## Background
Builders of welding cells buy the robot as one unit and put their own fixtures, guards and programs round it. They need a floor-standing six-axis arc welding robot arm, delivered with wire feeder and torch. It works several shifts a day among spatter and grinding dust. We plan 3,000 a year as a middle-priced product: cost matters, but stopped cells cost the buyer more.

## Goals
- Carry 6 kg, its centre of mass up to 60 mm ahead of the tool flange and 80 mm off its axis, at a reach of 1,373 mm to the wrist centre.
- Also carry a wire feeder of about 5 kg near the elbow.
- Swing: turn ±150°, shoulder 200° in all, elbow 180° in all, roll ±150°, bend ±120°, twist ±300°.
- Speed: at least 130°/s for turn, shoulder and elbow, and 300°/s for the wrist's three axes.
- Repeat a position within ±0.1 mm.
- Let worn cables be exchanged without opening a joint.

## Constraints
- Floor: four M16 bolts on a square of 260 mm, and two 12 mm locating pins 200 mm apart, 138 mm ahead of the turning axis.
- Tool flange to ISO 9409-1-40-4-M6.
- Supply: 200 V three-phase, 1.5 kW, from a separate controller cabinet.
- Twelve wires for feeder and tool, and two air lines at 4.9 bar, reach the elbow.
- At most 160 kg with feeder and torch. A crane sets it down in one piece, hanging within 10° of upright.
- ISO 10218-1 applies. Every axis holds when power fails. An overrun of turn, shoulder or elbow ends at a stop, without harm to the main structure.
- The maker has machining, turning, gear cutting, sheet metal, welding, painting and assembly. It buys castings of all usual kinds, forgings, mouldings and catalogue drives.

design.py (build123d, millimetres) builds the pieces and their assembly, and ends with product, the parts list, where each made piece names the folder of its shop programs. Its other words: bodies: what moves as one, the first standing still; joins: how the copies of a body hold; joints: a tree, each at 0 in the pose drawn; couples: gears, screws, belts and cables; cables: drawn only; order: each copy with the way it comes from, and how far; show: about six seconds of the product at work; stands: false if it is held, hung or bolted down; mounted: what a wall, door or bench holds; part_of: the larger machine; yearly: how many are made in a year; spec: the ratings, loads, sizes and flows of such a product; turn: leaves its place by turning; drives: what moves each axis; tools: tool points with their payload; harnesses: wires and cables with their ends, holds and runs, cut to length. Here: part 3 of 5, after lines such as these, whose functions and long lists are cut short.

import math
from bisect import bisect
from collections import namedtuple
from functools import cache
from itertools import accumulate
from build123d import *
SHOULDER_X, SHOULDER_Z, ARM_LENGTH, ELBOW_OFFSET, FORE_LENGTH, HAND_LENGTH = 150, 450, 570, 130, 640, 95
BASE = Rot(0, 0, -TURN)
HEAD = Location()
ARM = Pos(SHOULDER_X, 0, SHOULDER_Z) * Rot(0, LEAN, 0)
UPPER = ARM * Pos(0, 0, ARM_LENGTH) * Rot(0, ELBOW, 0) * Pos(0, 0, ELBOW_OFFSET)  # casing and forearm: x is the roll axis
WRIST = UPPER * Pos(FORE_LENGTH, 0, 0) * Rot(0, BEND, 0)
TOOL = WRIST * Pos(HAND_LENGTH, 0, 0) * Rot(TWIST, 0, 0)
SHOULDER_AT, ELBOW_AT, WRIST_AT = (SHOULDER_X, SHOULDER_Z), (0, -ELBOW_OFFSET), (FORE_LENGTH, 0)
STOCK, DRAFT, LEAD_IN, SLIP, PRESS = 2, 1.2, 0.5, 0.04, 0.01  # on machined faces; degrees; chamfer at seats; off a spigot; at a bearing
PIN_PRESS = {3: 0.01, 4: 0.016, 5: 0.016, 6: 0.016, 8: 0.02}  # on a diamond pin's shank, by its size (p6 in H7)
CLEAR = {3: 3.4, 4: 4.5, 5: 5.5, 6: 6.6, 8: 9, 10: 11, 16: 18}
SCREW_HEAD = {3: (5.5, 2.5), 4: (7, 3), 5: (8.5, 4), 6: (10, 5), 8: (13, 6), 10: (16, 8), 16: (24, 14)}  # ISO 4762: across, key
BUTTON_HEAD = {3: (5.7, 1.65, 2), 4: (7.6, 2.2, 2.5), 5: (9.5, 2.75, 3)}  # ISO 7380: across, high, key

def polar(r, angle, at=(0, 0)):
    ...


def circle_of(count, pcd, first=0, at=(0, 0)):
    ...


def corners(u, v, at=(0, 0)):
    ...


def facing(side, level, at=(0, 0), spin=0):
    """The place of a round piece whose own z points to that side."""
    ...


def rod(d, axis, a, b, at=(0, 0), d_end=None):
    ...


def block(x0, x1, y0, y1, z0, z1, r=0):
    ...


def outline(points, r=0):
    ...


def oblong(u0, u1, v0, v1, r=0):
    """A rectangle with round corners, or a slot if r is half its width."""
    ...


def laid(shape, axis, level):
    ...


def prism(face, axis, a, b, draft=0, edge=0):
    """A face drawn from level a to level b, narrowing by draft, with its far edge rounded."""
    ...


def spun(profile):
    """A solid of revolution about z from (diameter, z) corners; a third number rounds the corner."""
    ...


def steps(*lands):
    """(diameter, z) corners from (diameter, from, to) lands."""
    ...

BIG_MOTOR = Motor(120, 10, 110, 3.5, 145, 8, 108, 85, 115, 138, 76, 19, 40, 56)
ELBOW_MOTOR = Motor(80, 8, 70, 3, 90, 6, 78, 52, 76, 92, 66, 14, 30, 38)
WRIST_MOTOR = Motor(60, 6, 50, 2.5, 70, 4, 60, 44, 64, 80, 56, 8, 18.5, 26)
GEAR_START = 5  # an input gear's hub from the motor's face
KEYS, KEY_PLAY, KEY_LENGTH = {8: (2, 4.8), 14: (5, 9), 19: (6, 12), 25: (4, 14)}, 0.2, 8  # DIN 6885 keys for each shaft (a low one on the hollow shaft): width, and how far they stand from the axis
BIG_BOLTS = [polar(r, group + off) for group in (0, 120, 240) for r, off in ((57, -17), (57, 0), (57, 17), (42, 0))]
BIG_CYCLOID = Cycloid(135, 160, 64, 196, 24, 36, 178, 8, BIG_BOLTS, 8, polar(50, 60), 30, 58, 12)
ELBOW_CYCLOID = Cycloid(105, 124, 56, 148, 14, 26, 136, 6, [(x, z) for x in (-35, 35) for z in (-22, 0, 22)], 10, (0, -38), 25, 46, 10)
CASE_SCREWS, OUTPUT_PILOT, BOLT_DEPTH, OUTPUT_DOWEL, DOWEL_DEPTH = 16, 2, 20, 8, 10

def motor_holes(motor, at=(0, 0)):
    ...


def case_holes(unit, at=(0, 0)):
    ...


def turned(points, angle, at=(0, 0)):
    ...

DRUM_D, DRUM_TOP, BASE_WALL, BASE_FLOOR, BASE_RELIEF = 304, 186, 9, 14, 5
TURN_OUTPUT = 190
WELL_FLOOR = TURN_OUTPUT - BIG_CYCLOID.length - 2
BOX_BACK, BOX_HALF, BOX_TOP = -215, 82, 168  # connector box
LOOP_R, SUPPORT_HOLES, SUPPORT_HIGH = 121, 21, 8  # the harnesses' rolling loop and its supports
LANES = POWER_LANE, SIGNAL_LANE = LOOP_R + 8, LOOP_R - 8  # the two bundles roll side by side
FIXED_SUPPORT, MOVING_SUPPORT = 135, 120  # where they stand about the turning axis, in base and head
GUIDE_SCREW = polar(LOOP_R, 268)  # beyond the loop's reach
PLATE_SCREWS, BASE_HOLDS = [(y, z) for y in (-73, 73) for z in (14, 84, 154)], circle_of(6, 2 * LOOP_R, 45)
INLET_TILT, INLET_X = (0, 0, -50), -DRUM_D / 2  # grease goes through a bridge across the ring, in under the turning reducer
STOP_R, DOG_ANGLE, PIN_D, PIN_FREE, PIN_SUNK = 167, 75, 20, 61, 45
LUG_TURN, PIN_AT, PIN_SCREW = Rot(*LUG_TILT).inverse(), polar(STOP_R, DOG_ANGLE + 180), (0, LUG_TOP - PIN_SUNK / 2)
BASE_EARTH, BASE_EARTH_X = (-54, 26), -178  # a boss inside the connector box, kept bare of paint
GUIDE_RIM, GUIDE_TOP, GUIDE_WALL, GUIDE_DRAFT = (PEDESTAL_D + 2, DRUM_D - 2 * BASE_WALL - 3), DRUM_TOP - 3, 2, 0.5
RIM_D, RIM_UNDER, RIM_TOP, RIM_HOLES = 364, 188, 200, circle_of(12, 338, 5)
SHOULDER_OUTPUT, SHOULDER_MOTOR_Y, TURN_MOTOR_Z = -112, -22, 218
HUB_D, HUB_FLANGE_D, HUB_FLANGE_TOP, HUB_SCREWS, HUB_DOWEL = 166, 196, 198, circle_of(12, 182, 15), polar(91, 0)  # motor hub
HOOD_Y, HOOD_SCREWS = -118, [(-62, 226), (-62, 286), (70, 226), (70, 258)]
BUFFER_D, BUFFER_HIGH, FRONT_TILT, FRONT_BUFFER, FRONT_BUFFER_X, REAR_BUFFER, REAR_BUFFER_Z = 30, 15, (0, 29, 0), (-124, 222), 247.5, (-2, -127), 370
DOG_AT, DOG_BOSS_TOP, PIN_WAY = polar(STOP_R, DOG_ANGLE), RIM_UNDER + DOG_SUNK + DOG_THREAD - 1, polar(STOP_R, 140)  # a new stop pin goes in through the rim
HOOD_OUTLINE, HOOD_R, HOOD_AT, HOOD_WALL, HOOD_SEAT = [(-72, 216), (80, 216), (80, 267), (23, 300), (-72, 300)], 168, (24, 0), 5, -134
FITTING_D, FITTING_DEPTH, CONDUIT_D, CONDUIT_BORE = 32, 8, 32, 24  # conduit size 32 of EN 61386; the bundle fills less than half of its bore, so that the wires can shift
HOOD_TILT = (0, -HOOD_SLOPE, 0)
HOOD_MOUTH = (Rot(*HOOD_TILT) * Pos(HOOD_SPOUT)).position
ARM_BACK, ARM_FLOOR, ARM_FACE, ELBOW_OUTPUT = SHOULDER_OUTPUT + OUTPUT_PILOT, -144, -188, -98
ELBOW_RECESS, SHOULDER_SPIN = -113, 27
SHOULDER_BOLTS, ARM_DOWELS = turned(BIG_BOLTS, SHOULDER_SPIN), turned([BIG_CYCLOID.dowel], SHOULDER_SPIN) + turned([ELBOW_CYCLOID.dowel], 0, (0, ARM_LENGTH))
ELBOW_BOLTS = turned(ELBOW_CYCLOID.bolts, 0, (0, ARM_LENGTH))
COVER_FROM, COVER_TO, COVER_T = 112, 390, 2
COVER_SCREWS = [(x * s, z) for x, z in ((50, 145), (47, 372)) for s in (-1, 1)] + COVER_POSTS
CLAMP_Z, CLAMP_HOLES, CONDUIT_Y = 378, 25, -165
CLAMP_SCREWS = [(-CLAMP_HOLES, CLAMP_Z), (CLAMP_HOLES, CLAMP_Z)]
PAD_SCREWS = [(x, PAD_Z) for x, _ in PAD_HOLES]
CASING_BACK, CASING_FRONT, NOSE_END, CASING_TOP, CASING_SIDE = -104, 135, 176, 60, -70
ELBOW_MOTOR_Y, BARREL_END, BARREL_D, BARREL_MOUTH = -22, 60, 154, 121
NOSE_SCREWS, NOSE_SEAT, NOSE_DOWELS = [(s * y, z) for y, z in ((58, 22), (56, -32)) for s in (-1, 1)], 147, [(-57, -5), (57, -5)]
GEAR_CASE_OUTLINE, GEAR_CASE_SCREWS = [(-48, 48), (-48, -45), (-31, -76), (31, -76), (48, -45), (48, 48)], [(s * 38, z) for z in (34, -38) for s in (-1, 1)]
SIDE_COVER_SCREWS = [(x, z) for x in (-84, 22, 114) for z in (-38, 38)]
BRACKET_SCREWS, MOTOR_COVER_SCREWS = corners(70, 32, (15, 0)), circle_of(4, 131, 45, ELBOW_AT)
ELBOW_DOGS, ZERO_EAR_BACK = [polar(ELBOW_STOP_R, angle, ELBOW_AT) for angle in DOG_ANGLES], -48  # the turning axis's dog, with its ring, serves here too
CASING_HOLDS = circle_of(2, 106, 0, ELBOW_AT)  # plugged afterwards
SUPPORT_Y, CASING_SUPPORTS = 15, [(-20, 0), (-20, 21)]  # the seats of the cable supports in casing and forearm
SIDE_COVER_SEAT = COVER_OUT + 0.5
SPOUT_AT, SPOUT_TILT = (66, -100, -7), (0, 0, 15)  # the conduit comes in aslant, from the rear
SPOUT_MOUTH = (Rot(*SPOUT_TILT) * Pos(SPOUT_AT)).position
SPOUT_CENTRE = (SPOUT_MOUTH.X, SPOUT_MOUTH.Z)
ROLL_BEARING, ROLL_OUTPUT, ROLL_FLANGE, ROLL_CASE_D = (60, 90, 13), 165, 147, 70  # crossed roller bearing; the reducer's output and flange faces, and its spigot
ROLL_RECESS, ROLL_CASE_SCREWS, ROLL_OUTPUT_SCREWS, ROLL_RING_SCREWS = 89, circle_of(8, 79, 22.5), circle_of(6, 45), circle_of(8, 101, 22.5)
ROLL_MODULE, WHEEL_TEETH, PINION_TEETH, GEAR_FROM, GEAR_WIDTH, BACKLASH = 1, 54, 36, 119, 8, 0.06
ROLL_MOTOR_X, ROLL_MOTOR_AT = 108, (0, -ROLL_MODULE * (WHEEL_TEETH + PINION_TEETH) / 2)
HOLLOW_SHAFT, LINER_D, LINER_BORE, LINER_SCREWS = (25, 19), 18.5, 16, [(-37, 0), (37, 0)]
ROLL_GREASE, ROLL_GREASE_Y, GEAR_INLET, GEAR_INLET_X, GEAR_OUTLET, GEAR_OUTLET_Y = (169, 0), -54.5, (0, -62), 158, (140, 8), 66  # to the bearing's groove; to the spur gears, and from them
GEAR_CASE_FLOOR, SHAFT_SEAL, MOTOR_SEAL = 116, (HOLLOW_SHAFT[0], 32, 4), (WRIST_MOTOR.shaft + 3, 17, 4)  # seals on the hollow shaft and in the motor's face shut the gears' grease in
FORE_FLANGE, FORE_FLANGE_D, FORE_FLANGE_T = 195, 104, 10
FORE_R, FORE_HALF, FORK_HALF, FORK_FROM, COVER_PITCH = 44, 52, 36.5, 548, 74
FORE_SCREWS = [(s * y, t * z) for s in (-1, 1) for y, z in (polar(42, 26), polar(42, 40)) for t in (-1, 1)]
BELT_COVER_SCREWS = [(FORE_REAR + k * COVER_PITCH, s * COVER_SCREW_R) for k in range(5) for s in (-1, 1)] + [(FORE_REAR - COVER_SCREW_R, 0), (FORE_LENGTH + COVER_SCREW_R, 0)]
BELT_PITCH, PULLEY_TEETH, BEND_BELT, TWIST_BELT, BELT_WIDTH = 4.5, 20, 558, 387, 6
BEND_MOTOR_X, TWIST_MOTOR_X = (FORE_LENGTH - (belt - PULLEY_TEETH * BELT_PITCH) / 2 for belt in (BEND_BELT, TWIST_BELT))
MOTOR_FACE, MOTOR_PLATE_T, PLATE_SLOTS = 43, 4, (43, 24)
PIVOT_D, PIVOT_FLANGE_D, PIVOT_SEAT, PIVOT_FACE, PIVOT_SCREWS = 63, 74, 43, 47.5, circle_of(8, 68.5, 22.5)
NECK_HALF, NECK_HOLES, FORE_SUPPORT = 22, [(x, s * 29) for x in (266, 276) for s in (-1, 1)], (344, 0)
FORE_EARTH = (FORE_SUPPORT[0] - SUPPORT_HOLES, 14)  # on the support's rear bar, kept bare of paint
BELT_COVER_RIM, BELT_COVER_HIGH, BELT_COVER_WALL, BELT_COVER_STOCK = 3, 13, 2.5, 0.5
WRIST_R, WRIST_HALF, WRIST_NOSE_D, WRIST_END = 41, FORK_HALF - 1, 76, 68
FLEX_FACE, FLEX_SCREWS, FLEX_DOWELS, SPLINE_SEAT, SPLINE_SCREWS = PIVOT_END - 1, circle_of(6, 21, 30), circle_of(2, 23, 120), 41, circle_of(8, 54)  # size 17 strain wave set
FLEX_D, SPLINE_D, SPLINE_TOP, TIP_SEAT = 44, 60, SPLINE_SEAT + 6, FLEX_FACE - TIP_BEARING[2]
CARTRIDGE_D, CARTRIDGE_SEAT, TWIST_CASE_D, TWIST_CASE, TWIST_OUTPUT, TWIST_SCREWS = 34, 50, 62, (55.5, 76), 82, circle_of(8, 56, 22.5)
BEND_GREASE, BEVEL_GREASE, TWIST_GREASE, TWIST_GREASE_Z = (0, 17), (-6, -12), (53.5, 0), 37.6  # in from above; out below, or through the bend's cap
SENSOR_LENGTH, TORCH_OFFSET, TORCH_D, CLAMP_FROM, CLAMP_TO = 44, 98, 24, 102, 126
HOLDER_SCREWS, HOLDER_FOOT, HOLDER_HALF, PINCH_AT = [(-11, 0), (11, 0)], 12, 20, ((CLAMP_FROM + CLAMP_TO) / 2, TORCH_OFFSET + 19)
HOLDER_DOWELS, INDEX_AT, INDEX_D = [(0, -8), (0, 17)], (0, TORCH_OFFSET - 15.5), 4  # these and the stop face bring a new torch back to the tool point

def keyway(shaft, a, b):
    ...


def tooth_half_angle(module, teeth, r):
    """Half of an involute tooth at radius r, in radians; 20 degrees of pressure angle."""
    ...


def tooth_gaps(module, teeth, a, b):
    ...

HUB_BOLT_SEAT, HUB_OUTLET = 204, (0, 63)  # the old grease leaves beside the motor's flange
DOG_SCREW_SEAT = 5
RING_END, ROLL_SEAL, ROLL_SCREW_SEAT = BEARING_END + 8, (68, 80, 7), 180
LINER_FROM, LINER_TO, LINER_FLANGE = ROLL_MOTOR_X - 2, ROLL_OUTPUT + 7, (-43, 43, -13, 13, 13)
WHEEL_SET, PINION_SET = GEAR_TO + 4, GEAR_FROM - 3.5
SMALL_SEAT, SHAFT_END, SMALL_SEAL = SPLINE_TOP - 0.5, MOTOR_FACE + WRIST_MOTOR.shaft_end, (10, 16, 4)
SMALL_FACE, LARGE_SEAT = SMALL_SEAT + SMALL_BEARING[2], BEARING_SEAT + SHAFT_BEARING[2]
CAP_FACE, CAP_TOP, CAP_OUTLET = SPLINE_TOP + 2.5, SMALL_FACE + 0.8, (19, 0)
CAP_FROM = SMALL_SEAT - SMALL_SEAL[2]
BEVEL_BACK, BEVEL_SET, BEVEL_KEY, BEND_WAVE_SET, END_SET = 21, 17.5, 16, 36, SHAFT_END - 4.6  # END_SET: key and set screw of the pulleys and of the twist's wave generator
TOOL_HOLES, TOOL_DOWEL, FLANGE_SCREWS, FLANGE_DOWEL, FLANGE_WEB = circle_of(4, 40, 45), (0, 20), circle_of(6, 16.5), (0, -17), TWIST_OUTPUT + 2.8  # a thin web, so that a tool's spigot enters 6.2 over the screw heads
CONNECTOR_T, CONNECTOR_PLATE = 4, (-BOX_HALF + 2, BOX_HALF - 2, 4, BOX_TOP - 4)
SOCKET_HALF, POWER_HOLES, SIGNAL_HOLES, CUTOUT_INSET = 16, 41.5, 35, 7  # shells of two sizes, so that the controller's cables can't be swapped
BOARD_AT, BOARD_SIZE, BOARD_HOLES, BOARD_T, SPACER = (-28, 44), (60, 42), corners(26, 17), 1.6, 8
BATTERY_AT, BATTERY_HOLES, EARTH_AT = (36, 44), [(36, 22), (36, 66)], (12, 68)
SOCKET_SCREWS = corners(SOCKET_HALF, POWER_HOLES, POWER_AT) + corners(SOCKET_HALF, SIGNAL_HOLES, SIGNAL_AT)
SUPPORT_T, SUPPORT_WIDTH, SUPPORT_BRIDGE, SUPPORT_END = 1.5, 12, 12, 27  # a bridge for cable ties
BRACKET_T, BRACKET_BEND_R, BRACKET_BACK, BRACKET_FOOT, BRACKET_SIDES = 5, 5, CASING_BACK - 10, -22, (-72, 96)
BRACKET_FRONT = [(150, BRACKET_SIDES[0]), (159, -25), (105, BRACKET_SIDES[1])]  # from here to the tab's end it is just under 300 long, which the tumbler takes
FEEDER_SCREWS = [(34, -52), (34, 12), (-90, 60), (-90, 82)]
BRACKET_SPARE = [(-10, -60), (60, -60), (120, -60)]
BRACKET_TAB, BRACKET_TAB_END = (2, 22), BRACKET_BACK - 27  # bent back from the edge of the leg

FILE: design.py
def make_feeder_bracket():
    t, r, top = BRACKET_T, BRACKET_BEND_R, CASING_TOP + BRACKET_T
    with BuildPart() as bracket:
        with BuildSketch(Plane.XZ) as side:
            add(outline([(200, top), (BRACKET_BACK, top), (BRACKET_BACK, BRACKET_FOOT), (BRACKET_BACK + t, BRACKET_FOOT), (BRACKET_BACK + t, CASING_TOP), (200, CASING_TOP)]))
            fillet([v for v in side.vertices() if v.X < BRACKET_BACK + 1 and v.Y > top - 1], r + t)
            fillet([v for v in side.vertices() if abs(v.X - BRACKET_BACK - t) < 0.1 and abs(v.Y - CASING_TOP) < 0.1], r)
        extrude(amount=100, both=True)
        add(prism(outline([(BRACKET_BACK - 20, BRACKET_SIDES[0]), *BRACKET_FRONT, (BRACKET_BACK - 20, BRACKET_SIDES[1])], 6), "Z", BRACKET_FOOT, top), mode=Mode.INTERSECT)
        with BuildSketch(Plane.XY.offset(BRACKET_TAB[0])) as tab:
            edge, inside = BRACKET_SIDES[0], (BRACKET_BACK, BRACKET_SIDES[0] - r)
            add(outline([(BRACKET_BACK + t, edge + t), (BRACKET_BACK, edge + t), inside, (BRACKET_TAB_END, edge - r), (BRACKET_TAB_END, edge - r - t), (BRACKET_BACK + t, edge - r - t)]))
            fillet(tab.vertices().sort_by_distance((BRACKET_BACK + t, edge - r - t, 0))[0], r + t)
            fillet(tab.vertices().sort_by_distance((*inside, 0))[0], r)
        extrude(amount=BRACKET_TAB[1] - BRACKET_TAB[0])
        for d, points in ((CLEAR[6], BRACKET_SCREWS), (5, FEEDER_SCREWS), (9, BRACKET_SPARE)):
            add([rod(d, "Z", CASING_TOP, top, at) for at in points], mode=Mode.SUBTRACT)
    return bracket.part


def make_battery_board():
    """Feeds the six encoders' backup from the pack, or from a spare while the pack is changed."""
    with BuildPart() as board:
        with BuildSketch():
            Rectangle(*BOARD_SIZE)
            with Locations(*BOARD_HOLES):
                Circle(1.6, mode=Mode.SUBTRACT)
        extrude(amount=BOARD_T)
    return board.part


# ---------------------------------------------------------------- bought: screws, bearings, seals
def hexagon(across, a, b):
    return prism(outline(circle_of(6, across / math.cos(math.pi / 6))), "Z", a, b)


def bored(solid, *holes):
    """A solid less holes along z, each (diameter, from, to, places)."""
    with BuildPart() as part:
        add(solid)
        add([rod(d, "Z", a, b, at) for d, a, b, points in holes for at in points], mode=Mode.SUBTRACT)
    return part.part


@cache
def make_screw(standard):
    kind, size = standard.split()
    d, length = (int(n) for n in size[1:].split("x"))
    if kind == "ISO4026":
        profile, top, key = [(0, -length), (0.7 * d, -length), (d, 0.15 * d - length), (d, 0), (0, 0)], 0, d / 2
    elif kind == "ISO7380":
        head, top, key = BUTTON_HEAD[d]
        profile = [(0, -length), (d, -length), (d, 0), (head, 0), (head, 0.15 * top), (0.9 * head, 0.4 * top), (0.7 * head, 0.75 * top), (0.45 * head, top), (0, top)]
    else:
        (head, key), top = SCREW_HEAD[d], d
        profile = [(0, -length), (d, -length), (d, 0), (head, 0), (head, 0.9 * d), (head - 0.2 * d, d), (0, d)]
    with BuildPart() as screw:
        add(spun(profile))
        add(hexagon(key, top - 0.45 * d, top), mode=Mode.SUBTRACT)
    return screw.part


def tube(outside, bore, a, b):
    return spun([(bore, a), (outside, a), (outside, b), (bore, b)])


def race(bearing):
    return bearing[0] + 0.32 * (bearing[1] - bearing[0])


def raceway(bearing, depth, gap=0):
    """The row of balls, which ties a bearing's rings together along their axis."""
    wide, middle = race(bearing) + 2 * gap, bearing[2] / 2
    return [(wide, middle - 2 * depth + gap), (wide - 2 * depth, middle - depth + gap), (wide - 2 * depth, middle + depth - gap), (wide, middle + 2 * depth - gap)] if depth else []


@cache
def make_inner_ring(bearing, depth=0):
    return spun([(bearing[0], 0), (race(bearing), 0), *raceway(bearing, depth), (race(bearing), bearing[2]), (bearing[0], bearing[2])])


@cache
def make_outer_ring(bearing, depth=0):
    wide, high = race(bearing) + 0.2, bearing[2]
    return spun([(bearing[1], 0), (bearing[1], high), (wide + 2, high), (wide + 2, high - 0.3), (wide, high - 0.3), *raceway(bearing, depth, 0.1)[::-1], (wide, 0.3), (wide + 2, 0.3), (wide + 2, 0)])


@cache
def make_lip_seal(shaft, outside, width):
    """DIN 3760 A, as it is before fitting: the rubber coat is oversize and the lip undersize."""
    coat, lip = outside + 0.2, shaft - 0.5
    return spun([(coat, 0), (coat, width), (outside - 2, width), (outside - 2, 1.5), (shaft + 3, 1.5), (shaft + 3, width - 1), (lip, width - 2), (shaft + 1.5, 0)])


def make_diamond_pin(d, shank, head):
    """The shank is p6, and is pressed in below z = 0. The head is 0.02 under size, and relieved along x to two lands: it clocks a piece that a spigot or a round dowel places"""
    land, waist = d / 10, d / 3
    with BuildPart() as pin:
        with BuildSketch():
            Circle((d - SLIP / 2) / 2)
            Polygon((waist, 0), (land, d / 2), (-land, d / 2), (-waist, 0), (-land, -d / 2), (land, -d / 2), align=None, mode=Mode.INTERSECT)
        extrude(amount=head)
        add(rod(d + PIN_PRESS[d], "Z", -shank, 0))
    return pin.part


def make_nipple(d):
    """DIN 71412 A, with a taper thread."""
    with BuildPart() as nipple:
        add(spun([(0, -5.5), (d, -5.5), (d, 3), (4.5, 4), (4.5, 6), (6.5, 7.5), (4, 10), (0, 10)]))
        add(hexagon(d + 1, 0, 3))
    return nipple.part


def make_eye_bolt():
    """DIN 580, M10: bears 230 kg, and 170 kg aslant."""
    with BuildPart() as eye:
        add(spun([(0, -17), (10, -17), (10, 0), (25, 0), (25, 4), (16, 9), (0, 9)]))
        with Locations(Pos(0, 0, 22.5) * Rot(90, 0, 0)):
            Torus(17.5, 5)
    return eye.part


def make_buffer():
    return spun([(0, -10), (8, -10), (8, 0), (BUFFER_D, 0), (BUFFER_D, BUFFER_HIGH, 2), (0, BUFFER_HIGH)])

def make_key():
    """DIN 6885 A, as it lies in a shaft of 8."""
    wide, high = KEYS[8]
    return prism(oblong(-wide / 2, wide / 2, -KEY_LENGTH / 2, KEY_LENGTH / 2, wide / 2), "X", high - wide, high)


# ---------------------------------------------------------------- bought: motors, with z along the shaft from the flange's face
def octagon(width, motor):
    """A motor's section, with its corners cut back for the screws."""
    half = width / 2
    cut = motor.pcd / math.sqrt(2) - 0.75 * SCREW_HEAD[motor.screw][0] - 1 - half
    return outline([(a * u, b * v) for a, b, pair in ((1, 1, 1), (-1, 1, -1), (-1, -1, 1), (1, -1, -1)) for u, v in [(half, cut), (cut, half)][::pair]], 2)


def fins(motor, a, b):
    """The grooves between the big motor's cooling ribs."""
    half = motor.width / 2
    return [block(half - 4, half + 1, y - 1.5, y + 1.5, a, b) for y in range(-30, 31, 6)] + [block(-24, 24, s * half - 3, s * half + 3, a, b) for s in (-1, 1)]


def make_stator(motor):
    half = motor.flange / 2
    with BuildPart() as stator:
        add(prism(oblong(-half, half, -half, half, motor.screw), "Z", -motor.flange_t, 0))
        add(prism(octagon(motor.width, motor), "Z", -motor.stator, -motor.flange_t))
        add(rod(motor.pilot - SLIP, "Z", 0, motor.pilot_h))
        if motor is BIG_MOTOR:
            add(fins(motor, -motor.stator, -motor.flange_t - 4), mode=Mode.SUBTRACT)
        if motor is ELBOW_MOTOR:
            add(block(-motor.width / 2 - 8, -motor.width / 2 + 2, -15, 3, -48, -14, 1))  # socket box
        if motor is WRIST_MOTOR:
            add(rod(MOTOR_SEAL[1], "Z", motor.pilot_h - MOTOR_SEAL[2], motor.pilot_h), mode=Mode.SUBTRACT)
        add([rod(motor.drum + 1, "Z", -motor.stator, -motor.flange_t - 4), rod(motor.shaft + 3.1, "Z", -motor.stator, motor.pilot_h)], mode=Mode.SUBTRACT)
        add([rod(CLEAR[motor.screw], "Z", -motor.flange_t, 0, at) for at in motor_holes(motor)], mode=Mode.SUBTRACT)
    return stator.part


def make_rotor(motor):
    disc = (motor.stator + motor.brake) / 2
    shoulder, (wide, high) = motor.pilot_h if motor is WRIST_MOTOR else GEAR_START, KEYS[motor.shaft]
    with BuildPart() as rotor:
        add(spun([(0, -motor.brake - 6), *steps((motor.shaft, -motor.brake - 6, -disc - 2), (motor.drum + 10, -disc - 2, -disc + 2), (motor.shaft, -disc + 2, 2 - motor.stator),
                                                (motor.drum, 2 - motor.stator, -motor.flange_t - 5), (motor.shaft + 3, -motor.flange_t - 5, shoulder),
                                                (motor.shaft, shoulder, motor.shaft_end)), (0, motor.shaft_end)]))
        add(block(high - wide, high, -wide / 2, wide / 2, GEAR_START + 3, motor.shaft_end - 1))
        if motor is not WRIST_MOTOR:
            add(rod(5, "Z", motor.shaft_end - 12, motor.shaft_end), mode=Mode.SUBTRACT)
    return rotor.part


def make_brake(motor):
    disc = (motor.stator + motor.brake) / 2
    with BuildPart() as brake:
        add(prism(octagon(motor.width, motor), "Z", -motor.brake, -motor.stator))
        if motor is BIG_MOTOR:
            add(fins(motor, -motor.brake, -motor.stator), mode=Mode.SUBTRACT)
        add([rod(motor.drum + 12, "Z", -disc - 2.3, -disc + 2.3), rod(motor.shaft + 0.1, "Z", -motor.brake, -motor.stator)], mode=Mode.SUBTRACT)
    return brake.part


def motor_sockets(motor):
    """Power with brake, and encoder: the middle of each socket's mouth, and the way out."""
    if motor is WRIST_MOTOR:
        return [(Vector(-4, y, -motor.length), Vector(0, 0, -1)) for y in (-10, 10)]
    if motor is ELBOW_MOTOR:
        return [(Vector(-motor.width / 2 - 8, -6, z), Vector(-1, 0, 0)) for z in (-22, -40)]
    return [(Vector(-motor.width / 2 - 12, y, -motor.length + 12), Vector(-1, 0, 0)) for y in (-17, 17)]


def make_encoder(motor):
    with BuildPart() as encoder:
        add(prism(Face(Wire.make_circle(motor.encoder / 2)), "Z", -motor.brake, -motor.length, edge=3))
        if motor is BIG_MOTOR:
            add(block(-motor.width / 2 - 6, -12, -32, 32, -motor.length + 1, -motor.brake - 0.5, 2))
            add([rod(d, "X", at.X, at.X + 8, (at.Y, at.Z)) for (at, _), d in zip(motor_sockets(motor), (21, 12))])
        add(rod(motor.shaft + 1, "Z", -motor.brake - 7, -motor.brake), mode=Mode.SUBTRACT)
    return encoder.part


# ---------------------------------------------------------------- bought: reducers
DISC_FROM, DISC_T, LOBES = 24, 8, 39  # the two cycloid discs, from the output's face


def make_cycloid_case(unit):
    """z points out of the output's face."""
    case = spun([*steps((unit.case, -4, -unit.flange_from), (unit.flange, -unit.flange_from, -unit.flange_to), (unit.case - SLIP, -unit.flange_to, -unit.length)),
                 *steps((unit.output + 0.1, -unit.length, -DISC_FROM - 2 * DISC_T), (unit.output + 8, -DISC_FROM - 2 * DISC_T, -DISC_FROM), (unit.output + 0.1, -DISC_FROM, -4))])
    return bored(case, (CLEAR[unit.screw], -unit.flange_to, -unit.flange_from, case_holes(unit)))


def make_cycloid_output(unit):
    carrier = spun([*steps((unit.output - SLIP, 0, -4), (unit.output, -4, -DISC_FROM), (unit.hub + 20, -DISC_FROM, -DISC_FROM - 2 * DISC_T), (unit.output, -DISC_FROM - 2 * DISC_T, -unit.length)),
                    (unit.hub + 1, -unit.length), (unit.hub + 1, 0)])
    return bored(carrier, (unit.bolt, -BOLT_DEPTH, 0, unit.bolts), (OUTPUT_DOWEL, -DOWEL_DEPTH, 0, [unit.dowel]))


def make_cycloid_discs(unit):
    lobes = [Vector(polar(unit.output / 2 + 2 + (-1) ** k, 180 * k / LOBES)) for k in range(2 * LOBES)]
    disc = prism(Face(Wire([Edge.make_spline(lobes, periodic=True)])), "Z", -DISC_FROM - 2 * DISC_T, -DISC_FROM)
    return bored(disc, (unit.hub + 20, -DISC_FROM - 2 * DISC_T, -DISC_FROM, [(0, 0)]))


def make_input_gear(unit, motor):
    """Comes with its reducer, bored and keyed for the motor; z from the motor's face."""
    hub_end, end = motor.shaft_end + 5, GEAR_START + unit.gear_length
    with BuildPart() as gear:
        add(spun([*steps((unit.hub, GEAR_START, hub_end), (1.5 * (unit.teeth + 2) + 1, hub_end, end)),
                  *steps((9, end, hub_end), (CLEAR[5], hub_end, motor.shaft_end + 1), (motor.shaft, motor.shaft_end + 1, GEAR_START))]))
        add(tooth_gaps(1.5, unit.teeth, end - 10, end), mode=Mode.SUBTRACT)
        add(keyway(motor.shaft, GEAR_START, motor.shaft_end), mode=Mode.SUBTRACT)
    return gear.part


def make_roll_spline():
    """Hollow-shaft strain wave unit, size 17; z as x along the roll axis."""
    case = spun([*steps((70, CASING_FRONT + 2, ROLL_FLANGE - 8), (88, ROLL_FLANGE - 8, ROLL_FLANGE), (ROLL_CASE_D - SLIP, ROLL_FLANGE, ROLL_OUTPUT - 3)),
                 *steps((66.1, ROLL_OUTPUT - 3, 152), (46.2, 152, CASING_FRONT + 6), (HOLLOW_SHAFT[0] + 0.1, CASING_FRONT + 6, CASING_FRONT + 2))])
    return bored(case, (CLEAR[4], ROLL_FLANGE - 8, ROLL_FLANGE, ROLL_CASE_SCREWS))


def make_roll_flexspline():
    cup = spun([*steps((46, CASING_FRONT + 7, 152.2), (66, 152.2, ROLL_OUTPUT)), *steps((22, ROLL_OUTPUT, 161), (HOLLOW_SHAFT[0] + 0.1, 161, 152.2), (44, 152.2, CASING_FRONT + 7))])
    return bored(cup, (5, ROLL_OUTPUT - 12, ROLL_OUTPUT, ROLL_OUTPUT_SCREWS))


def make_roll_generator():
    end, (wide, high) = GEAR_CASE_FLOOR - SHAFT_SEAL[2] + 0.5, KEYS[HOLLOW_SHAFT[0]]
    with BuildPart() as generator:
        add(spun([*steps((HOLLOW_SHAFT[0], end, CASING_FRONT + 7), (43.8, CASING_FRONT + 7, CASING_FRONT + 13), (HOLLOW_SHAFT[0], CASING_FRONT + 13, 160)),
                  (HOLLOW_SHAFT[1], 160), (HOLLOW_SHAFT[1], end)]))
        add(block(high - wide, high, -wide / 2, wide / 2, GEAR_FROM + 2, CASING_FRONT - 2))
    return generator.part


def make_bend_spline():
    return bored(tube(SPLINE_D, FLEX_D + 0.2, SPLINE_SEAT, SPLINE_TOP), (CLEAR[3], SPLINE_SEAT, SPLINE_TOP, SPLINE_SCREWS))


def make_bend_flexspline():
    cup = spun([*steps((29, FLEX_FACE, FLEX_FACE + 1.5), (FLEX_D, FLEX_FACE + 1.5, SMALL_SEAT)), *steps((FLEX_D - 1, SMALL_SEAT, FLEX_FACE + 2.5), (11, FLEX_FACE + 2.5, FLEX_FACE))])
    return bored(cup, (CLEAR[4], FLEX_FACE, FLEX_FACE + 2.5, FLEX_SCREWS), (3, FLEX_FACE, FLEX_FACE + 2.5, [(u, -v) for u, v in FLEX_DOWELS]))


def keyed(solid, z):
    """A bought hub for a shaft of 8, with its keyway and the thread of its set screw."""
    with BuildPart() as hub:
        add(solid)
        add([keyway(8, 0, TWIST_OUTPUT), rod(3, "Y", 0, 15, (0, z))], mode=Mode.SUBTRACT)
    return hub.part


def make_bend_generator():
    return keyed(spun([*steps((18, 31, SPLINE_SEAT), (FLEX_D - 1.2, SPLINE_SEAT, SMALL_SEAT)), *steps((26, SMALL_SEAT, CAP_FROM - 0.5), (8, CAP_FROM - 0.5, 31))]), BEND_WAVE_SET)


def make_twist_spline():
    """Flat strain wave unit with its crossed roller bearing, size 17."""
    return bored(tube(TWIST_CASE_D, 46.1, *TWIST_CASE), (CLEAR[3], *TWIST_CASE, TWIST_SCREWS))


def make_twist_flexspline():
    return bored(spun([(46, 61), (46, TWIST_OUTPUT), (0, TWIST_OUTPUT), (0, 72), (43, 72), (43, 61)]), (4, TWIST_OUTPUT - 8, TWIST_OUTPUT, FLANGE_SCREWS),
                 (4, TWIST_OUTPUT - 4, TWIST_OUTPUT, [FLANGE_DOWEL]))


def make_twist_generator():
    return keyed(spun([*steps((SMALL_SEAL[0], SMALL_FACE, SMALL_FACE + 1), (18, SMALL_FACE + 1, 62), (42.8, 62, 68)), (8, 68), (8, SMALL_FACE)]), END_SET)


BEVEL_TEETH, BEVEL_FACE = 24, 4.5  # stock mitre gears, module 1


def make_bevel():
    """z from the apex; a tooth stands on +x."""
    pitch, slant = BEVEL_TEETH / 2, math.sqrt(0.5)
    toe, virtual = 1 - BEVEL_FACE * slant / pitch, BEVEL_TEETH / slant
    heights = (-1.4, -0.9, -0.3, 0.35, 1)
    flank = [(h, (virtual / 2 + h) * tooth_half_angle(1, virtual, virtual / 2 + h) - 0.02) for h in heights]
    heel = [Vector(pitch + h * slant, s * half, pitch - h * slant) for s in (1, -1) for h, half in flank[::s]]
    tooth = Solid.make_loft([Wire.make_polygon(heel), Wire.make_polygon([p * toe for p in heel])], ruled=True)
    root = (pitch - 1.25 * slant, pitch + 1.25 * slant)
    with BuildPart() as bevel:
        add(spun([(8, root[1] * toe), (2 * root[0] * toe, root[1] * toe), (2 * root[0], root[1]), (2 * root[0] - 2.4, root[1] + 1.2), (18, root[1] + 1.2), (18, BEVEL_BACK), (8, BEVEL_BACK)]))
        add([Rot(0, 0, 360 * k / BEVEL_TEETH) * tooth for k in range(BEVEL_TEETH)])
    return keyed(bevel.part, BEVEL_SET)


PULLEY_D, PULLEY_FLANGE, GROOVE = 27.9, (32, 0.8), (3.1, 1.75, 1.3)  # stock pulleys for S4.5M belts; a groove's width, depth and corner
PULLEY_TEETH_FROM, PULLEY_TEETH_TO = CAP_TOP + 0.5 + PULLEY_FLANGE[1], SHAFT_END - PULLEY_FLANGE[1]


def make_pulley():
    (flange, thick), (wide, deep, corner) = PULLEY_FLANGE, GROOVE
    groove = prism(oblong(PULLEY_D / 2 - deep, PULLEY_D / 2 + 4, -wide / 2, wide / 2, corner), "Z", PULLEY_TEETH_FROM, PULLEY_TEETH_TO)
    with BuildPart() as pulley:
        add(spun([*steps((11.5, SMALL_FACE + 0.3, PULLEY_TEETH_FROM - thick), (flange, PULLEY_TEETH_FROM - thick, PULLEY_TEETH_FROM), (PULLEY_D, PULLEY_TEETH_FROM, PULLEY_TEETH_TO),
                         (flange, PULLEY_TEETH_TO, SHAFT_END)), (8, SHAFT_END), (8, SMALL_FACE), (SMALL_SEAL[0] + 0.4, SMALL_FACE)]))
        add([Rot(0, 0, 360 * k / PULLEY_TEETH) * groove for k in range(PULLEY_TEETH)], mode=Mode.SUBTRACT)
    return keyed(pulley.part, END_SET)


def make_belt(span):
    """The belt's back and cords; its teeth, which lie in the pulleys' grooves, are left out"""
    r = PULLEY_D / 2 + 0.02
    with BuildPart() as belt:
        with BuildSketch(Plane.XY.offset(PULLEY_TEETH_FROM + 0.5)):
            add(oblong(-span - r - 1.3, r + 1.3, -r - 1.3, r + 1.3, r + 1.3))
            add(oblong(-span - r, r, -r, r, r), mode=Mode.SUBTRACT)
        extrude(amount=BELT_WIDTH)
    return belt.part


# ---------------------------------------------------------------- bought: sockets, fittings, battery
FITTING_COLLAR, SOCKET_BACK = 9, -14


def make_conduit_fitting():
    return spun([*steps((FITTING_D, -FITTING_DEPTH, 0), (44, 0, 4), (41, 4, FITTING_COLLAR)), *steps((CONDUIT_D + 1, FITTING_COLLAR, 1), (27, 1, -FITTING_DEPTH))])


def make_conduit_flange():
    return bored(spun([*steps((56, 0, 4), (40, 4, FITTING_COLLAR)), (CONDUIT_D + 1, FITTING_COLLAR), (CONDUIT_D + 1, 0)]), (CLEAR[4], 0, 4, circle_of(3, 48)))


CLAMP_HALF, CLAMP_SUNK = ARM_FLOOR - CONDUIT_Y, 5


def make_conduit_clamp():
    """One of two like halves; z from their joint, into the half."""
    with BuildPart() as clamp:
        add(prism(oblong(-32, 32, 0, CLAMP_HALF, 1), "Y", -8, 8))
        add(rod(CONDUIT_D + 1, "Y", -8, 8), mode=Mode.SUBTRACT)
        add([rod(d, "Z", z, CLAMP_HALF, (s * CLAMP_HOLES, 0)) for d, z in ((CLEAR[5], 0), (9.5, CLAMP_HALF - CLAMP_SUNK)) for s in (-1, 1)], mode=Mode.SUBTRACT)
    return clamp.part


def make_panel_socket(holes):
    """Heavy-duty bulkhead housing with a crimp insert; holes is half the distance between its screws."""
    wide, long = SOCKET_HALF, holes - CUTOUT_INSET
    with BuildPart() as socket:
        add(prism(oblong(-wide - 5, wide + 5, -holes - 6, holes + 6, 4), "Z", 0, 4))
        add(prism(oblong(-wide - 3, wide + 3, -long - 2, long + 2, 5), "Z", 4, 28))
        add(prism(oblong(0.5 - wide, wide - 0.5, 0.5 - long, long - 0.5, 3), "Z", SOCKET_BACK, 0))
        add(prism(oblong(-wide, wide, 1 - long, long - 1, 3), "Z", 14, 28), mode=Mode.SUBTRACT)
        add([rod(CLEAR[4], "Z", 0, 4, at) for at in corners(wide, holes)], mode=Mode.SUBTRACT)
    return socket.part


def make_user_socket():
    return spun([(0, SOCKET_BACK), *steps((20, SOCKET_BACK, 0), (26, 0, 3), (20, 3, 10)), (16, 10), (16, 9), (0, 9)])


def make_panel_nut(d, across):
    return bored(hexagon(across, 0, 4), (d, 0, 4, [(0, 0)]))


def make_air_fitting():
    with BuildPart() as fitting:
        add(spun([(0, SOCKET_BACK), *steps((10, SOCKET_BACK, 0), (11, 0, 14)), (0, 14)]))
        add(hexagon(13, 0, 5))
        add(rod(4, "Z", SOCKET_BACK, 14), mode=Mode.SUBTRACT)
    return fitting.part


def make_spacer():
    with BuildPart() as spacer:
        add([hexagon(5.5, 0, SPACER), rod(3, "Z", -3, 0)])
        add(rod(3, "Z", 2, SPACER), mode=Mode.SUBTRACT)
    return spacer.part


def make_battery():
    return block(-26, 26, -15, 15, 3, 18, 5)


def make_battery_clip():
    with BuildPart() as clip:
        add([block(-20, 20, -17, 17, 0, 18), block(-6, 6, -26, 26, 0, 3)])
        add([make_battery(), block(-21, 21, -13.5, 13.5, 10, 19)], mode=Mode.SUBTRACT)
        add([rod(CLEAR[3], "Z", 0, 3, (0, z - BATTERY_AT[1])) for _, z in BATTERY_HOLES], mode=Mode.SUBTRACT)
    return clip.part


# ---------------------------------------------------------------- bought: wire feeder and torch
FEEDER_AXIS, FEED_SLOPE, FEED_Y, FEEDER_CAP = (-24, 140), 17, 52, -106
FEED = Pos(FEEDER_AXIS[0], 0, FEEDER_AXIS[1]) * Rot(0, -FEED_SLOPE, 0)  # x along the wire, y along the motor
FEED_LINE, GAS_INLET, BOX_GLAND, BRUSH_CAP, FEEDER_FRONT, OUTLET_LENGTH, PLUG_LENGTH = (FEED_Y, -16), (88, -16), (-55, -15), (-66, 0), 64, 48, 290
FEEDER_FOOT, FEEDER_FOOT_T, CAP_SCREWS, FEED_MOTOR_SCREWS = CASING_TOP + BRACKET_T, 7, circle_of(3, 52, 30), circle_of(3, 40)
SENSOR_SOCKET, SENSOR_PLUG_LENGTH = facing("+X", 18, (5, FEEDER_FOOT + 17)), 105  # in the saddle's front
FEED_MOTOR_D, MOTOR_TIES, FUSE_SEAT, FUSE_LENGTH = 64, (-56, -50.5, 19), Rot(0, 0, 210) * facing("+X", 12, (0, 7)), 26


def make_feeder_frame():
    """Foot, saddle, gear case, valve box and pressure knob, in the casing's frame."""
    with BuildPart() as frame:
        add(prism(outline([(-46, -60), (46, -60), (46, 90), (-100, 90), (-100, 52), (-46, 52)], 3), "Z", FEEDER_FOOT, FEEDER_FOOT + FEEDER_FOOT_T))
        add(block(-30, 18, -60, 90, FEEDER_FOOT + 6, FEEDER_FOOT + 22, 2))
        add(prism(outline([(-30, FEEDER_FOOT + 20), (18, FEEDER_FOOT + 20), (12, FEEDER_AXIS[1] - 20), (-52, FEEDER_AXIS[1] - 20)], 3), "Y", -45, 15))
        add(FEED * block(-42, FEEDER_FRONT, 36, 104, -56, 26, 14))
        add([FEED * part for part in (block(-112, -40, -78, -26, -28, 62, 2), rod(12, "X", -134, -112, BOX_GLAND), rod(12, "X", -60, -40, GAS_INLET), rod(18, "X", -66, -40, FEED_LINE))])  # valve box, and the inlets
        add([block(-74, -40, -60, -40, FEEDER_FOOT, FEEDER_FOOT + FEEDER_FOOT_T), block(-74, -70, -60, -40, FEEDER_FOOT, FEEDER_AXIS[1] - 36)])
        add(FEED * block(-108, -44, -79, -76, -24, 58), mode=Mode.SUBTRACT)
        add([FEED * part for part in (block(-18, 26, FEED_Y - 10, FEED_Y + 10, 22, 40, 2), rod(11, "X", 24, 66, (FEED_Y, 30)))])  # pressure arm of the feed rolls
        add(FEED * (block(-16, 44, FEED_Y - 9, FEED_Y + 9, 38, 45, 1) - block(16, 38, FEED_Y - 4, FEED_Y + 4, 37, 46)))  # its slotted lever
        add([rod(12, "X", 2, 20, (-15, FEEDER_FOOT + 33)), SENSOR_SOCKET * rod(8, "Z", -9, 0)], mode=Mode.SUBTRACT)  # hole and socket in the saddle
        add(FEED * Pos(0, FEED_Y, 30) * prism(outline([polar(17 if k % 2 else 13.5, 30 * k) for k in range(12)], 3), "X", 66, 82))  # and its knob
        add([FEED * rod(70, "Y", FEEDER_CAP, 36), FEED * rod(16, "X", FEEDER_FRONT - 14, FEEDER_FRONT, FEED_LINE)], mode=Mode.SUBTRACT)
        add([FEED * rod(d, "Y", a, b, at) for d, a, b in ((CLEAR[5], 36, 48), (9.5, 48, 104)) for at in FEED_MOTOR_SCREWS], mode=Mode.SUBTRACT)
        add([rod(CLEAR[5], "Z", FEEDER_FOOT, FEEDER_FOOT + FEEDER_FOOT_T, at) for at in FEEDER_SCREWS], mode=Mode.SUBTRACT)
    return frame.part


def make_feeder_motor():
    with BuildPart() as motor:
        add(FEED * facing("+Y", 0) * spun([(0, FEEDER_CAP + 4), *steps((62, FEEDER_CAP + 4, -77), (61, -77, -76), (62, -76, -58), (FEED_MOTOR_D, -58, 26), (69, 26, 36)), (0, 36)]))
        add([FEED * Rot(0, angle, 0) * rod(13, "X", 28, 34, BRUSH_CAP) for angle in (40, 220)])
        add(FEED * Rot(0, -35, 0) * block(28, 34, -78, -62, -6, 6, 1))  # terminal cover
        add([FEED * rod(3, "Y", FEEDER_CAP + 4, FEEDER_CAP + 12, at) for at in CAP_SCREWS] + [FEED * rod(5, "Y", 26, 36, at) for at in FEED_MOTOR_SCREWS], mode=Mode.SUBTRACT)
    return motor.part


def make_feeder_cap():
    with BuildPart() as cap:
        add(FEED * prism(Face(Wire.make_circle(32)), "Y", FEEDER_CAP + 4, FEEDER_CAP, edge=1))
        add([FEED * rod(CLEAR[3], "Y", FEEDER_CAP, FEEDER_CAP + 4, at) for at in CAP_SCREWS], mode=Mode.SUBTRACT)
    return cap.part


def make_feeder_outlet():
    """z from the gear case's front."""
    with BuildPart() as outlet:
        add([spun(steps((16, -12, 0), (20, 0, OUTLET_LENGTH)) + [(0, OUTLET_LENGTH), (0, -12)]), hexagon(24, 0, 14)])
        add([rod(14, "Z", OUTLET_LENGTH - 32, OUTLET_LENGTH), rod(3, "Z", -12, OUTLET_LENGTH), FUSE_SEAT * rod(4, "Z", -7, 0)], mode=Mode.SUBTRACT)
    return outlet.part


def make_arc_fuse():
    """Guards the thin wire that senses the arc's voltage, right at the live adapter."""
    return spun([(0, -5), *steps((4, -5, 0), (9, 0, FUSE_LENGTH - 6), (7, FUSE_LENGTH - 6, FUSE_LENGTH)), (0, FUSE_LENGTH)])


def make_sensor_plug():
    """Body, coupling nut and ribbed boot; z from the feeder's saddle."""
    ribs = [corner for k, z in enumerate(range(78, 102, 6)) for corner in ((13 - k, z), (13 - k, z + 3), (10 - k, z + 4), (10 - k, z + 5))]
    return spun([(0, -8), *steps((8, -8, 0), (12, 0, 30), (16, 30, 48)), (10, 48), (14, 54), (14, 68), (11, 72), *ribs, (7, SENSOR_PLUG_LENGTH), (0, SENSOR_PLUG_LENGTH)])


def make_torch_plug():
    """Power pin, nut, housing and bend guard; z from the feeder's outlet."""
    ribs = [corner for z in range(168, 272, 8) for corner in ((31, z), (31, z + 4), (26, z + 5), (26, z + 7))]
    with BuildPart() as plug:
        add(spun([(0, -30), (14, -30), (14, 0), (30, 0), (39, 6), (39, 22), (35, 24), (37, 30), (35, 36), (35, 44), (33, 45), (35, 46), (35, 125), (37, 128), (37, 146), (33, 150), (33, 165), *ribs,
                  (29, 274), (28, PLUG_LENGTH), (0, PLUG_LENGTH)]))
        add(block(-12, 12, -27, -8, 62, 118, 4))
        add([Rot(0, 0, 45 * k) * block(r, r + 3, -3, 3, a, b) for k in range(8) for r, a, b in ((18.3, 8, 20), (17.3, 131, 143))], mode=Mode.SUBTRACT)  # grips of both nuts
        add([prism(oblong(-6, 6, 52, 118, 5), "X", s * 15.6, s * 20) for s in (-1, 1)], mode=Mode.SUBTRACT)  # panels in the housing's sides
    return plug.part


def make_crash_sensor():
    """z from the tool flange; its spigot enters the flange's bore."""
    sensor = spun([(0, -4), *steps((25 - SLIP, -4, 0), (62, 0, 4), (66, 4, 20), (69, 20, 34), (60, 34, SENSOR_LENGTH)), (0, SENSOR_LENGTH)])
    return bored(sensor, (CLEAR[6], 0, 8, TOOL_HOLES), (11, 8, SENSOR_LENGTH, TOOL_HOLES), (6, SENSOR_LENGTH - 12, SENSOR_LENGTH, HOLDER_SCREWS), (6, 0, 6, [TOOL_DOWEL]),
                 (5, SENSOR_LENGTH - 7, SENSOR_LENGTH, HOLDER_DOWELS))


NECK_BEND, NECK_SEAT, NECK_FROM, NECK_R, NECK_STRAIGHT, NOZZLE_LENGTH = 22.5, 140, 160, 80, 30, 70  # the torch's neck
NECK_END = Pos(NECK_FROM, 0, TORCH_OFFSET - NECK_R) * Rot(0, NECK_BEND, 0) * Pos(NECK_STRAIGHT, 0, NECK_R)
CUFF = (34, 80, 92)  # the groove in the handle, into which the sleeve is tied
SLEEVE_ROWS = [(-58, -20, 92, 32), (-30, -13, 95, 38), (10, -4, 98, 50), (55, 0, 99, 58), (84, 0, 99, 62), (90, 0, 99, 66), (98, 0, 99, 62)]  # x, y, z, diameter


def make_torch():
    """Handle, clamping barrel and index pin, in the tool's frame."""
    with BuildPart() as torch:
        add(facing("+X", 0, (0, TORCH_OFFSET)) * spun([(0, 5), (26, 5), (34, 40), (38, 72), *steps((38, 76, CUFF[1]), CUFF, (38, CUFF[2], CLAMP_FROM), (TORCH_D, CLAMP_FROM, NECK_SEAT)),
                                                      (16, NECK_SEAT), (16, NECK_SEAT - 14), (0, NECK_SEAT - 14)]))
        add(rod(INDEX_D - SLIP / 2, "X", CLAMP_FROM, CLAMP_FROM + 5, INDEX_AT))
    return torch.part


def make_neck():
    """The exchangeable swan neck with its union nut, in the tool's frame."""
    with BuildPart() as neck:
        add([rod(16, "X", NECK_SEAT - 12, NECK_FROM, (0, TORCH_OFFSET)), facing("+X", NECK_SEAT, (0, TORCH_OFFSET)) * hexagon(22, 0, 12)])
        add(Solid.revolve(Face(Wire.make_circle(8, Plane((NECK_FROM, 0, TORCH_OFFSET), z_dir=(1, 0, 0)))), NECK_BEND, Axis((NECK_FROM, 0, TORCH_OFFSET - NECK_R), (0, 1, 0))))
        add(NECK_END * rod(16, "X", -NECK_STRAIGHT, 0))
    return neck.part


def make_nozzle():
    """Gas nozzle with the contact tip in it; z from the neck's end."""
    return spun([(0, 0), (23, 0), (23, NOZZLE_LENGTH - 24), (17, NOZZLE_LENGTH), (15, NOZZLE_LENGTH), (15, 30), (6, 30), (6, NOZZLE_LENGTH - 2), (0, NOZZLE_LENGTH - 2)])


def make_sleeve():
    """A leather wrap, drawn closed and without its seam"""
    def skin(wall):
        return Solid.make_loft([laid(Pos(y, z) * Wire.make_circle(d / 2 - wall), "X", x) for x, y, z, d in SLEEVE_ROWS], ruled=True)

    with BuildPart() as sleeve:
        add(skin(0))
        add(skin(1.5), mode=Mode.SUBTRACT)
        add(facing("+X", 0, (0, TORCH_OFFSET)) * (tube(59.5, CUFF[0], CUFF[1], CUFF[1] + 1.5) + tube(CUFF[0] + 3, *CUFF)))
    return sleeve.part


def make_sleeve_tie():
    return tube(CUFF[0] + 4, CUFF[0] + 3, 84, 88.5)


# ---------------------------------------------------------------- where the pieces sit
TURN_CASE, TURN_CARRIER, TURN_MOTOR = BASE * Pos(0, 0, TURN_OUTPUT), Pos(0, 0, TURN_OUTPUT), facing("-Z", TURN_MOTOR_Z)
SHOULDER_CASE, SHOULDER_CARRIER = facing("-Y", SHOULDER_OUTPUT, SHOULDER_AT), ARM * facing("-Y", SHOULDER_OUTPUT, spin=SHOULDER_SPIN)
SHOULDER_MOTOR = facing("-Y", SHOULDER_MOTOR_Y, SHOULDER_AT)
ELBOW_CASE, ELBOW_CARRIER = UPPER * facing("-Y", ELBOW_OUTPUT, ELBOW_AT), ARM * facing("-Y", ELBOW_OUTPUT, (0, ARM_LENGTH))
ELBOW_DRIVE = UPPER * facing("-Y", ELBOW_MOTOR_Y, ELBOW_AT, -90)
ROLL, PINION = UPPER * facing("+X", 0), UPPER * facing("+X", 0, ROLL_MOTOR_AT)
BEND_SIDE, TWIST_SIDE = UPPER * facing("+Y", 0, WRIST_AT), UPPER * facing("-Y", 0, WRIST_AT)
BEND_PULLEY, TWIST_PULLEY = UPPER * facing("+Y", 0, (BEND_MOTOR_X, 0)), UPPER * facing("-Y", 0, (TWIST_MOTOR_X, 0))
FIRST_BEVEL, SECOND_BEVEL = WRIST * facing("-Y", 0, spin=180 / BEVEL_TEETH), WRIST * facing("+X", 0)
FLEXSPLINE, FLANGE = WRIST * facing("+Y", 0), TOOL * facing("+X", -HAND_LENGTH)
BIG_MOTORS, SMALL_MOTORS = [TURN_MOTOR, SHOULDER_MOTOR], [PINION * Pos(0, 0, ROLL_MOTOR_X), BEND_PULLEY * Pos(0, 0, MOTOR_FACE), TWIST_PULLEY * Pos(0, 0, MOTOR_FACE)]
MOTOR_PULLEYS, PULLEYS, BEVELS = [BEND_PULLEY, TWIST_PULLEY], [BEND_SIDE, FIRST_BEVEL], [FIRST_BEVEL, SECOND_BEVEL]
POWER_SUPPORTS, SIGNAL_SUPPORTS = ([BASE * Rot(0, 0, FIXED_SUPPORT) * facing("+Z", BASE_FLOOR + GUIDE_WALL, (lane, 0), 90), Rot(0, 0, MOVING_SUPPORT) * facing("-Z", RIM_UNDER, (lane, 0), 90)] for lane in LANES)
SUPPORTS = [*POWER_SUPPORTS, *(UPPER * facing("-Y", SUPPORT_Y, at) for at in (*CASING_SUPPORTS, FORE_SUPPORT)), *SIGNAL_SUPPORTS]
PANEL = BASE * facing("+X", BOX_BACK - CONNECTOR_T)  # the connector plate: z points into the base
BASE_NIPPLE = BASE * Rot(*INLET_TILT).inverse() * facing("-X", INLET_X, (0, WELL_FLOOR))
BOARD = PANEL * Pos(*BOARD_AT, CONNECTOR_T + SPACER)
FITTINGS = [Rot(*HOOD_TILT).inverse() * facing("+Z", HOOD_MOUTH.Z - 1.5, (HOOD_MOUTH.X, HOOD_MOUTH.Y)),
            UPPER * Rot(*SPOUT_TILT).inverse() * facing("-Y", SPOUT_MOUTH.Y, SPOUT_CENTRE)]
DOGS = [facing("-Z", RIM_UNDER, DOG_AT), *(UPPER * facing("-Y", CASING_SIDE, at) for at in ELBOW_DOGS)]
BUFFERS = [Rot(*FRONT_TILT).inverse() * facing("+X", FRONT_BUFFER_X, FRONT_BUFFER), facing("+Z", REAR_BUFFER_Z, REAR_BUFFER)]
EARTHS = [PANEL * Pos(*EARTH_AT, CONNECTOR_T), BASE * facing("-X", BASE_EARTH_X, BASE_EARTH)]
FOREARM_EARTH, PIN_SCREW_SEAT = UPPER * facing("-Y", SUPPORT_Y, FORE_EARTH), BASE * LUG_TURN * facing("-X", -STOP_R - PIN_D / 2 - 12, PIN_SCREW)
WASHER_T, EARTH_WASHER_T, EARTH_RING_T = 1.6, 0.6, 1  # hardened washers spread the reducer bolts' load on the aluminium
FEEDER = UPPER * FEED
OUTLET = FEEDER * facing("+X", FEEDER_FRONT, FEED_LINE)
TORCH_PLUG, FUSE = OUTLET * Pos(0, 0, OUTLET_LENGTH), OUTLET * FUSE_SEAT


def places(frame, side, level, points):
    return [frame * facing(side, level, at) for at in points]


def both_sides(level, points):
    return places(UPPER, "+Y", level, points) + places(UPPER, "-Y", -level, points)

def on_flange(frames, motor):
    return [place for frame in frames for place in places(frame, "-Z", -motor.flange_t, motor_holes(motor))]


def on_shaft(frame, z, length, shaft=8):
    return frame * facing("+Y", shaft / 2 + length, (0, z))


def radial(frame, at, z=0):
    """The place of a diamond pin, with its x along a radius of the frame's axis."""
    return frame * Pos(*at, z) * Rot(0, 0, math.degrees(math.atan2(at[1], at[0])))


def raised(frames, z):
    return [frame * Pos(0, 0, z) for frame in frames]


WRIST_PLUGS = [*places(WRIST, "+Z", WRIST_R - 0.5, [BEND_GREASE, BEVEL_GREASE]), WRIST * facing("-Z", 0.5 - WRIST_R, BEVEL_GREASE), WRIST * facing("-Z", -TWIST_GREASE_Z, TWIST_GREASE)]
SCREWS = {  # name: (standard, places)
    "Support screw": ("ISO7380 M4x10", [frame * Pos(s * SUPPORT_HOLES, 0, SUPPORT_T) for frame in SUPPORTS for s in (-1, 1)]),
    "Case screw": ("ISO4762 M8x25", [place for frame in (TURN_CASE, SHOULDER_CASE) for place in places(frame, "+Z", -BIG_CYCLOID.flange_from, case_holes(BIG_CYCLOID))]),
    "Hub screw": ("ISO4762 M6x20", places(HEAD, "-Z", RIM_UNDER, HUB_SCREWS)),
    "Turn bolt": ("ISO4762 M8x30", places(HEAD, "+Z", HUB_BOLT_SEAT, BIG_BOLTS)),
    "Grease plug": ("ISO4026 M6x6", [facing("+Z", TURN_MOTOR_Z, HUB_OUTLET), UPPER * facing("+Y", GEAR_OUTLET_Y, GEAR_OUTLET), *WRIST_PLUGS]),
    "Casing plug": ("ISO4026 M6x6", places(UPPER, "+Y", ELBOW_MOTOR_Y + STOCK, CASING_HOLDS)),
    "Cap plug": ("ISO4026 M5x5", places(BEND_SIDE, "+Z", CAP_TOP, [CAP_OUTLET])),
    "Dog screw": ("ISO4762 M8x25", raised(DOGS, DOG_SCREW_SEAT)),
    "Stop pin screw": ("ISO4026 M6x12", [PIN_SCREW_SEAT]),
    "Guide screw": ("ISO7380 M4x10", places(BASE, "+Z", BASE_FLOOR + GUIDE_WALL, [GUIDE_SCREW])),
    "Liner screw": ("ISO7380 M4x10", places(UPPER, "-X", LINER_FROM, LINER_SCREWS)),
    "Big motor screw": ("ISO4762 M8x20", on_flange(BIG_MOTORS, BIG_MOTOR)),
    "Gear screw": ("ISO4762 M5x16", [frame * Pos(0, 0, motor.shaft_end + 5) for frame, motor in zip((*BIG_MOTORS, ELBOW_DRIVE), (BIG_MOTOR, BIG_MOTOR, ELBOW_MOTOR))]),
    "Shoulder bolt": ("ISO4762 M8x50", places(ARM, "-Y", ARM_FLOOR - WASHER_T, SHOULDER_BOLTS)),
    "Elbow case screw": ("ISO4762 M6x25", places(ELBOW_CASE, "+Z", -ELBOW_CYCLOID.flange_from, case_holes(ELBOW_CYCLOID))),
    "Elbow bolt": ("ISO4762 M10x30", places(ARM, "-Y", ELBOW_RECESS + 1 - WASHER_T, ELBOW_BOLTS)),
    "Elbow motor screw": ("ISO4762 M6x16", on_flange([ELBOW_DRIVE], ELBOW_MOTOR)),
    "Roll housing screw": ("ISO4762 M6x25", places(UPPER, "+X", NOSE_SEAT, NOSE_SCREWS)),
    "Roll case screw": ("ISO4762 M4x16", places(UPPER, "-X", ROLL_FLANGE - 8, ROLL_CASE_SCREWS)),
    "Ring screw": ("ISO4762 M4x12", places(UPPER, "+X", RING_END - 4.5, ROLL_RING_SCREWS)),
    "Roll shaft screw": ("ISO4762 M5x25", places(UPPER, "+X", ROLL_SCREW_SEAT, ROLL_OUTPUT_SCREWS)),
    "Gear case screw": ("ISO4762 M4x35", places(UPPER, "-X", ROLL_MOTOR_X, GEAR_CASE_SCREWS)),
    "Roll motor screw": ("ISO4762 M4x12", on_flange(SMALL_MOTORS[:1], WRIST_MOTOR)),
    "Grease screw": ("ISO4762 M6x6", [UPPER * facing("-Y", ROLL_GREASE_Y, ROLL_GREASE), UPPER * facing("+X", GEAR_INLET_X, GEAR_INLET), WRIST * facing("+Z", TWIST_GREASE_Z, TWIST_GREASE)]),
    "Wheel set screw": ("ISO4026 M4x6", [on_shaft(ROLL, WHEEL_SET, 6, HOLLOW_SHAFT[0])]),
    "Pinion set screw": ("ISO4026 M3x6", [on_shaft(PINION, PINION_SET, 6)]),
    "Forearm screw": ("ISO4762 M5x16", places(UPPER, "+X", FORE_FLANGE + FORE_FLANGE_T, FORE_SCREWS)),
    "Wrist motor screw": ("ISO4762 M4x10", on_flange(SMALL_MOTORS[1:], WRIST_MOTOR)),
    "Plate screw": ("ISO4762 M4x10", [place for frame in MOTOR_PULLEYS for place in places(frame, "+Z", MOTOR_FACE + MOTOR_PLATE_T, corners(*PLATE_SLOTS))]),
    "Pulley set screw": ("ISO4026 M3x6", [on_shaft(frame, END_SET, 6) for frame in MOTOR_PULLEYS + PULLEYS]),
    "Hub set screw": ("ISO4026 M3x5", [on_shaft(FIRST_BEVEL, BEVEL_SET, 5), on_shaft(SECOND_BEVEL, BEVEL_SET, 5), on_shaft(SECOND_BEVEL, END_SET, 5), on_shaft(BEND_SIDE, BEND_WAVE_SET, 5)]),
    "Pivot screw": ("ISO4762 M3x10", both_sides(PIVOT_FACE, turned(PIVOT_SCREWS, 0, WRIST_AT))),
    "Flexspline screw": ("ISO4762 M4x8", places(FLEXSPLINE, "+Z", FLEX_FACE + 2.5, FLEX_SCREWS)),
    "Spline screw": ("ISO4762 M3x12", places(BEND_SIDE, "+Z", CAP_FACE, SPLINE_SCREWS)),
    "Twist case screw": ("ISO4762 M3x35", places(SECOND_BEVEL, "+Z", TWIST_CASE[1], TWIST_SCREWS)),
    "Flange screw": ("ISO4762 M4x10", places(FLANGE, "+Z", FLANGE_WEB, FLANGE_SCREWS)),
    "Belt cover screw": ("ISO4762 M4x10", both_sides(FORE_HALF + BELT_COVER_RIM, BELT_COVER_SCREWS)),
    "Casing cover screw": ("ISO4762 M4x12", places(UPPER, "-Y", SIDE_COVER_SEAT, SIDE_COVER_SCREWS)),
    "Spout screw": ("ISO4762 M4x10", places(FITTINGS[1], "+Z", 4, circle_of(3, 48))),
    "Motor cover screw": ("ISO4762 M4x10", places(UPPER, "+Y", BARREL_END + 4, MOTOR_COVER_SCREWS)),
    "Hood screw": ("ISO4762 M5x25", places(HEAD, "-Y", HOOD_SEAT, HOOD_SCREWS)),
    "Harness cover screw": ("ISO7380 M5x8", places(ARM, "-Y", ARM_FACE - COVER_T, COVER_SCREWS)),
    "Pad screw": ("ISO7380 M4x10", places(ARM, "-Y", ARM_FACE - COVER_T, PAD_SCREWS)),
    "Clamp screw": ("ISO4762 M5x45", places(ARM, "-Y", ARM_FLOOR - 2 * CLAMP_HALF + CLAMP_SUNK, CLAMP_SCREWS)),
    "Panel screw": ("ISO4762 M5x12", places(PANEL, "-Z", 0, PLATE_SCREWS)),
    "Socket screw": ("ISO4762 M4x8", places(PANEL, "-Z", -4, SOCKET_SCREWS)),
    "Earth screw": ("ISO4762 M5x8", raised(EARTHS, EARTH_WASHER_T + EARTH_RING_T)),  # over the toothed washer and the earth wire's ring
    "Forearm earth screw": ("ISO4762 M4x10", raised([FOREARM_EARTH], EARTH_WASHER_T + EARTH_RING_T)),
    "Board screw": ("ISO4762 M3x6", places(BOARD, "+Z", BOARD_T, BOARD_HOLES) + places(PANEL, "+Z", CONNECTOR_T + 3, BATTERY_HOLES)),
    "Bracket screw": ("ISO4762 M6x16", places(UPPER, "+Z", FEEDER_FOOT, BRACKET_SCREWS)),
    "Feeder screw": ("ISO4762 M5x12", places(UPPER, "+Z", FEEDER_FOOT + FEEDER_FOOT_T, FEEDER_SCREWS)),
    "Cap screw": ("ISO4762 M3x10", places(FEEDER, "-Y", FEEDER_CAP, CAP_SCREWS)),
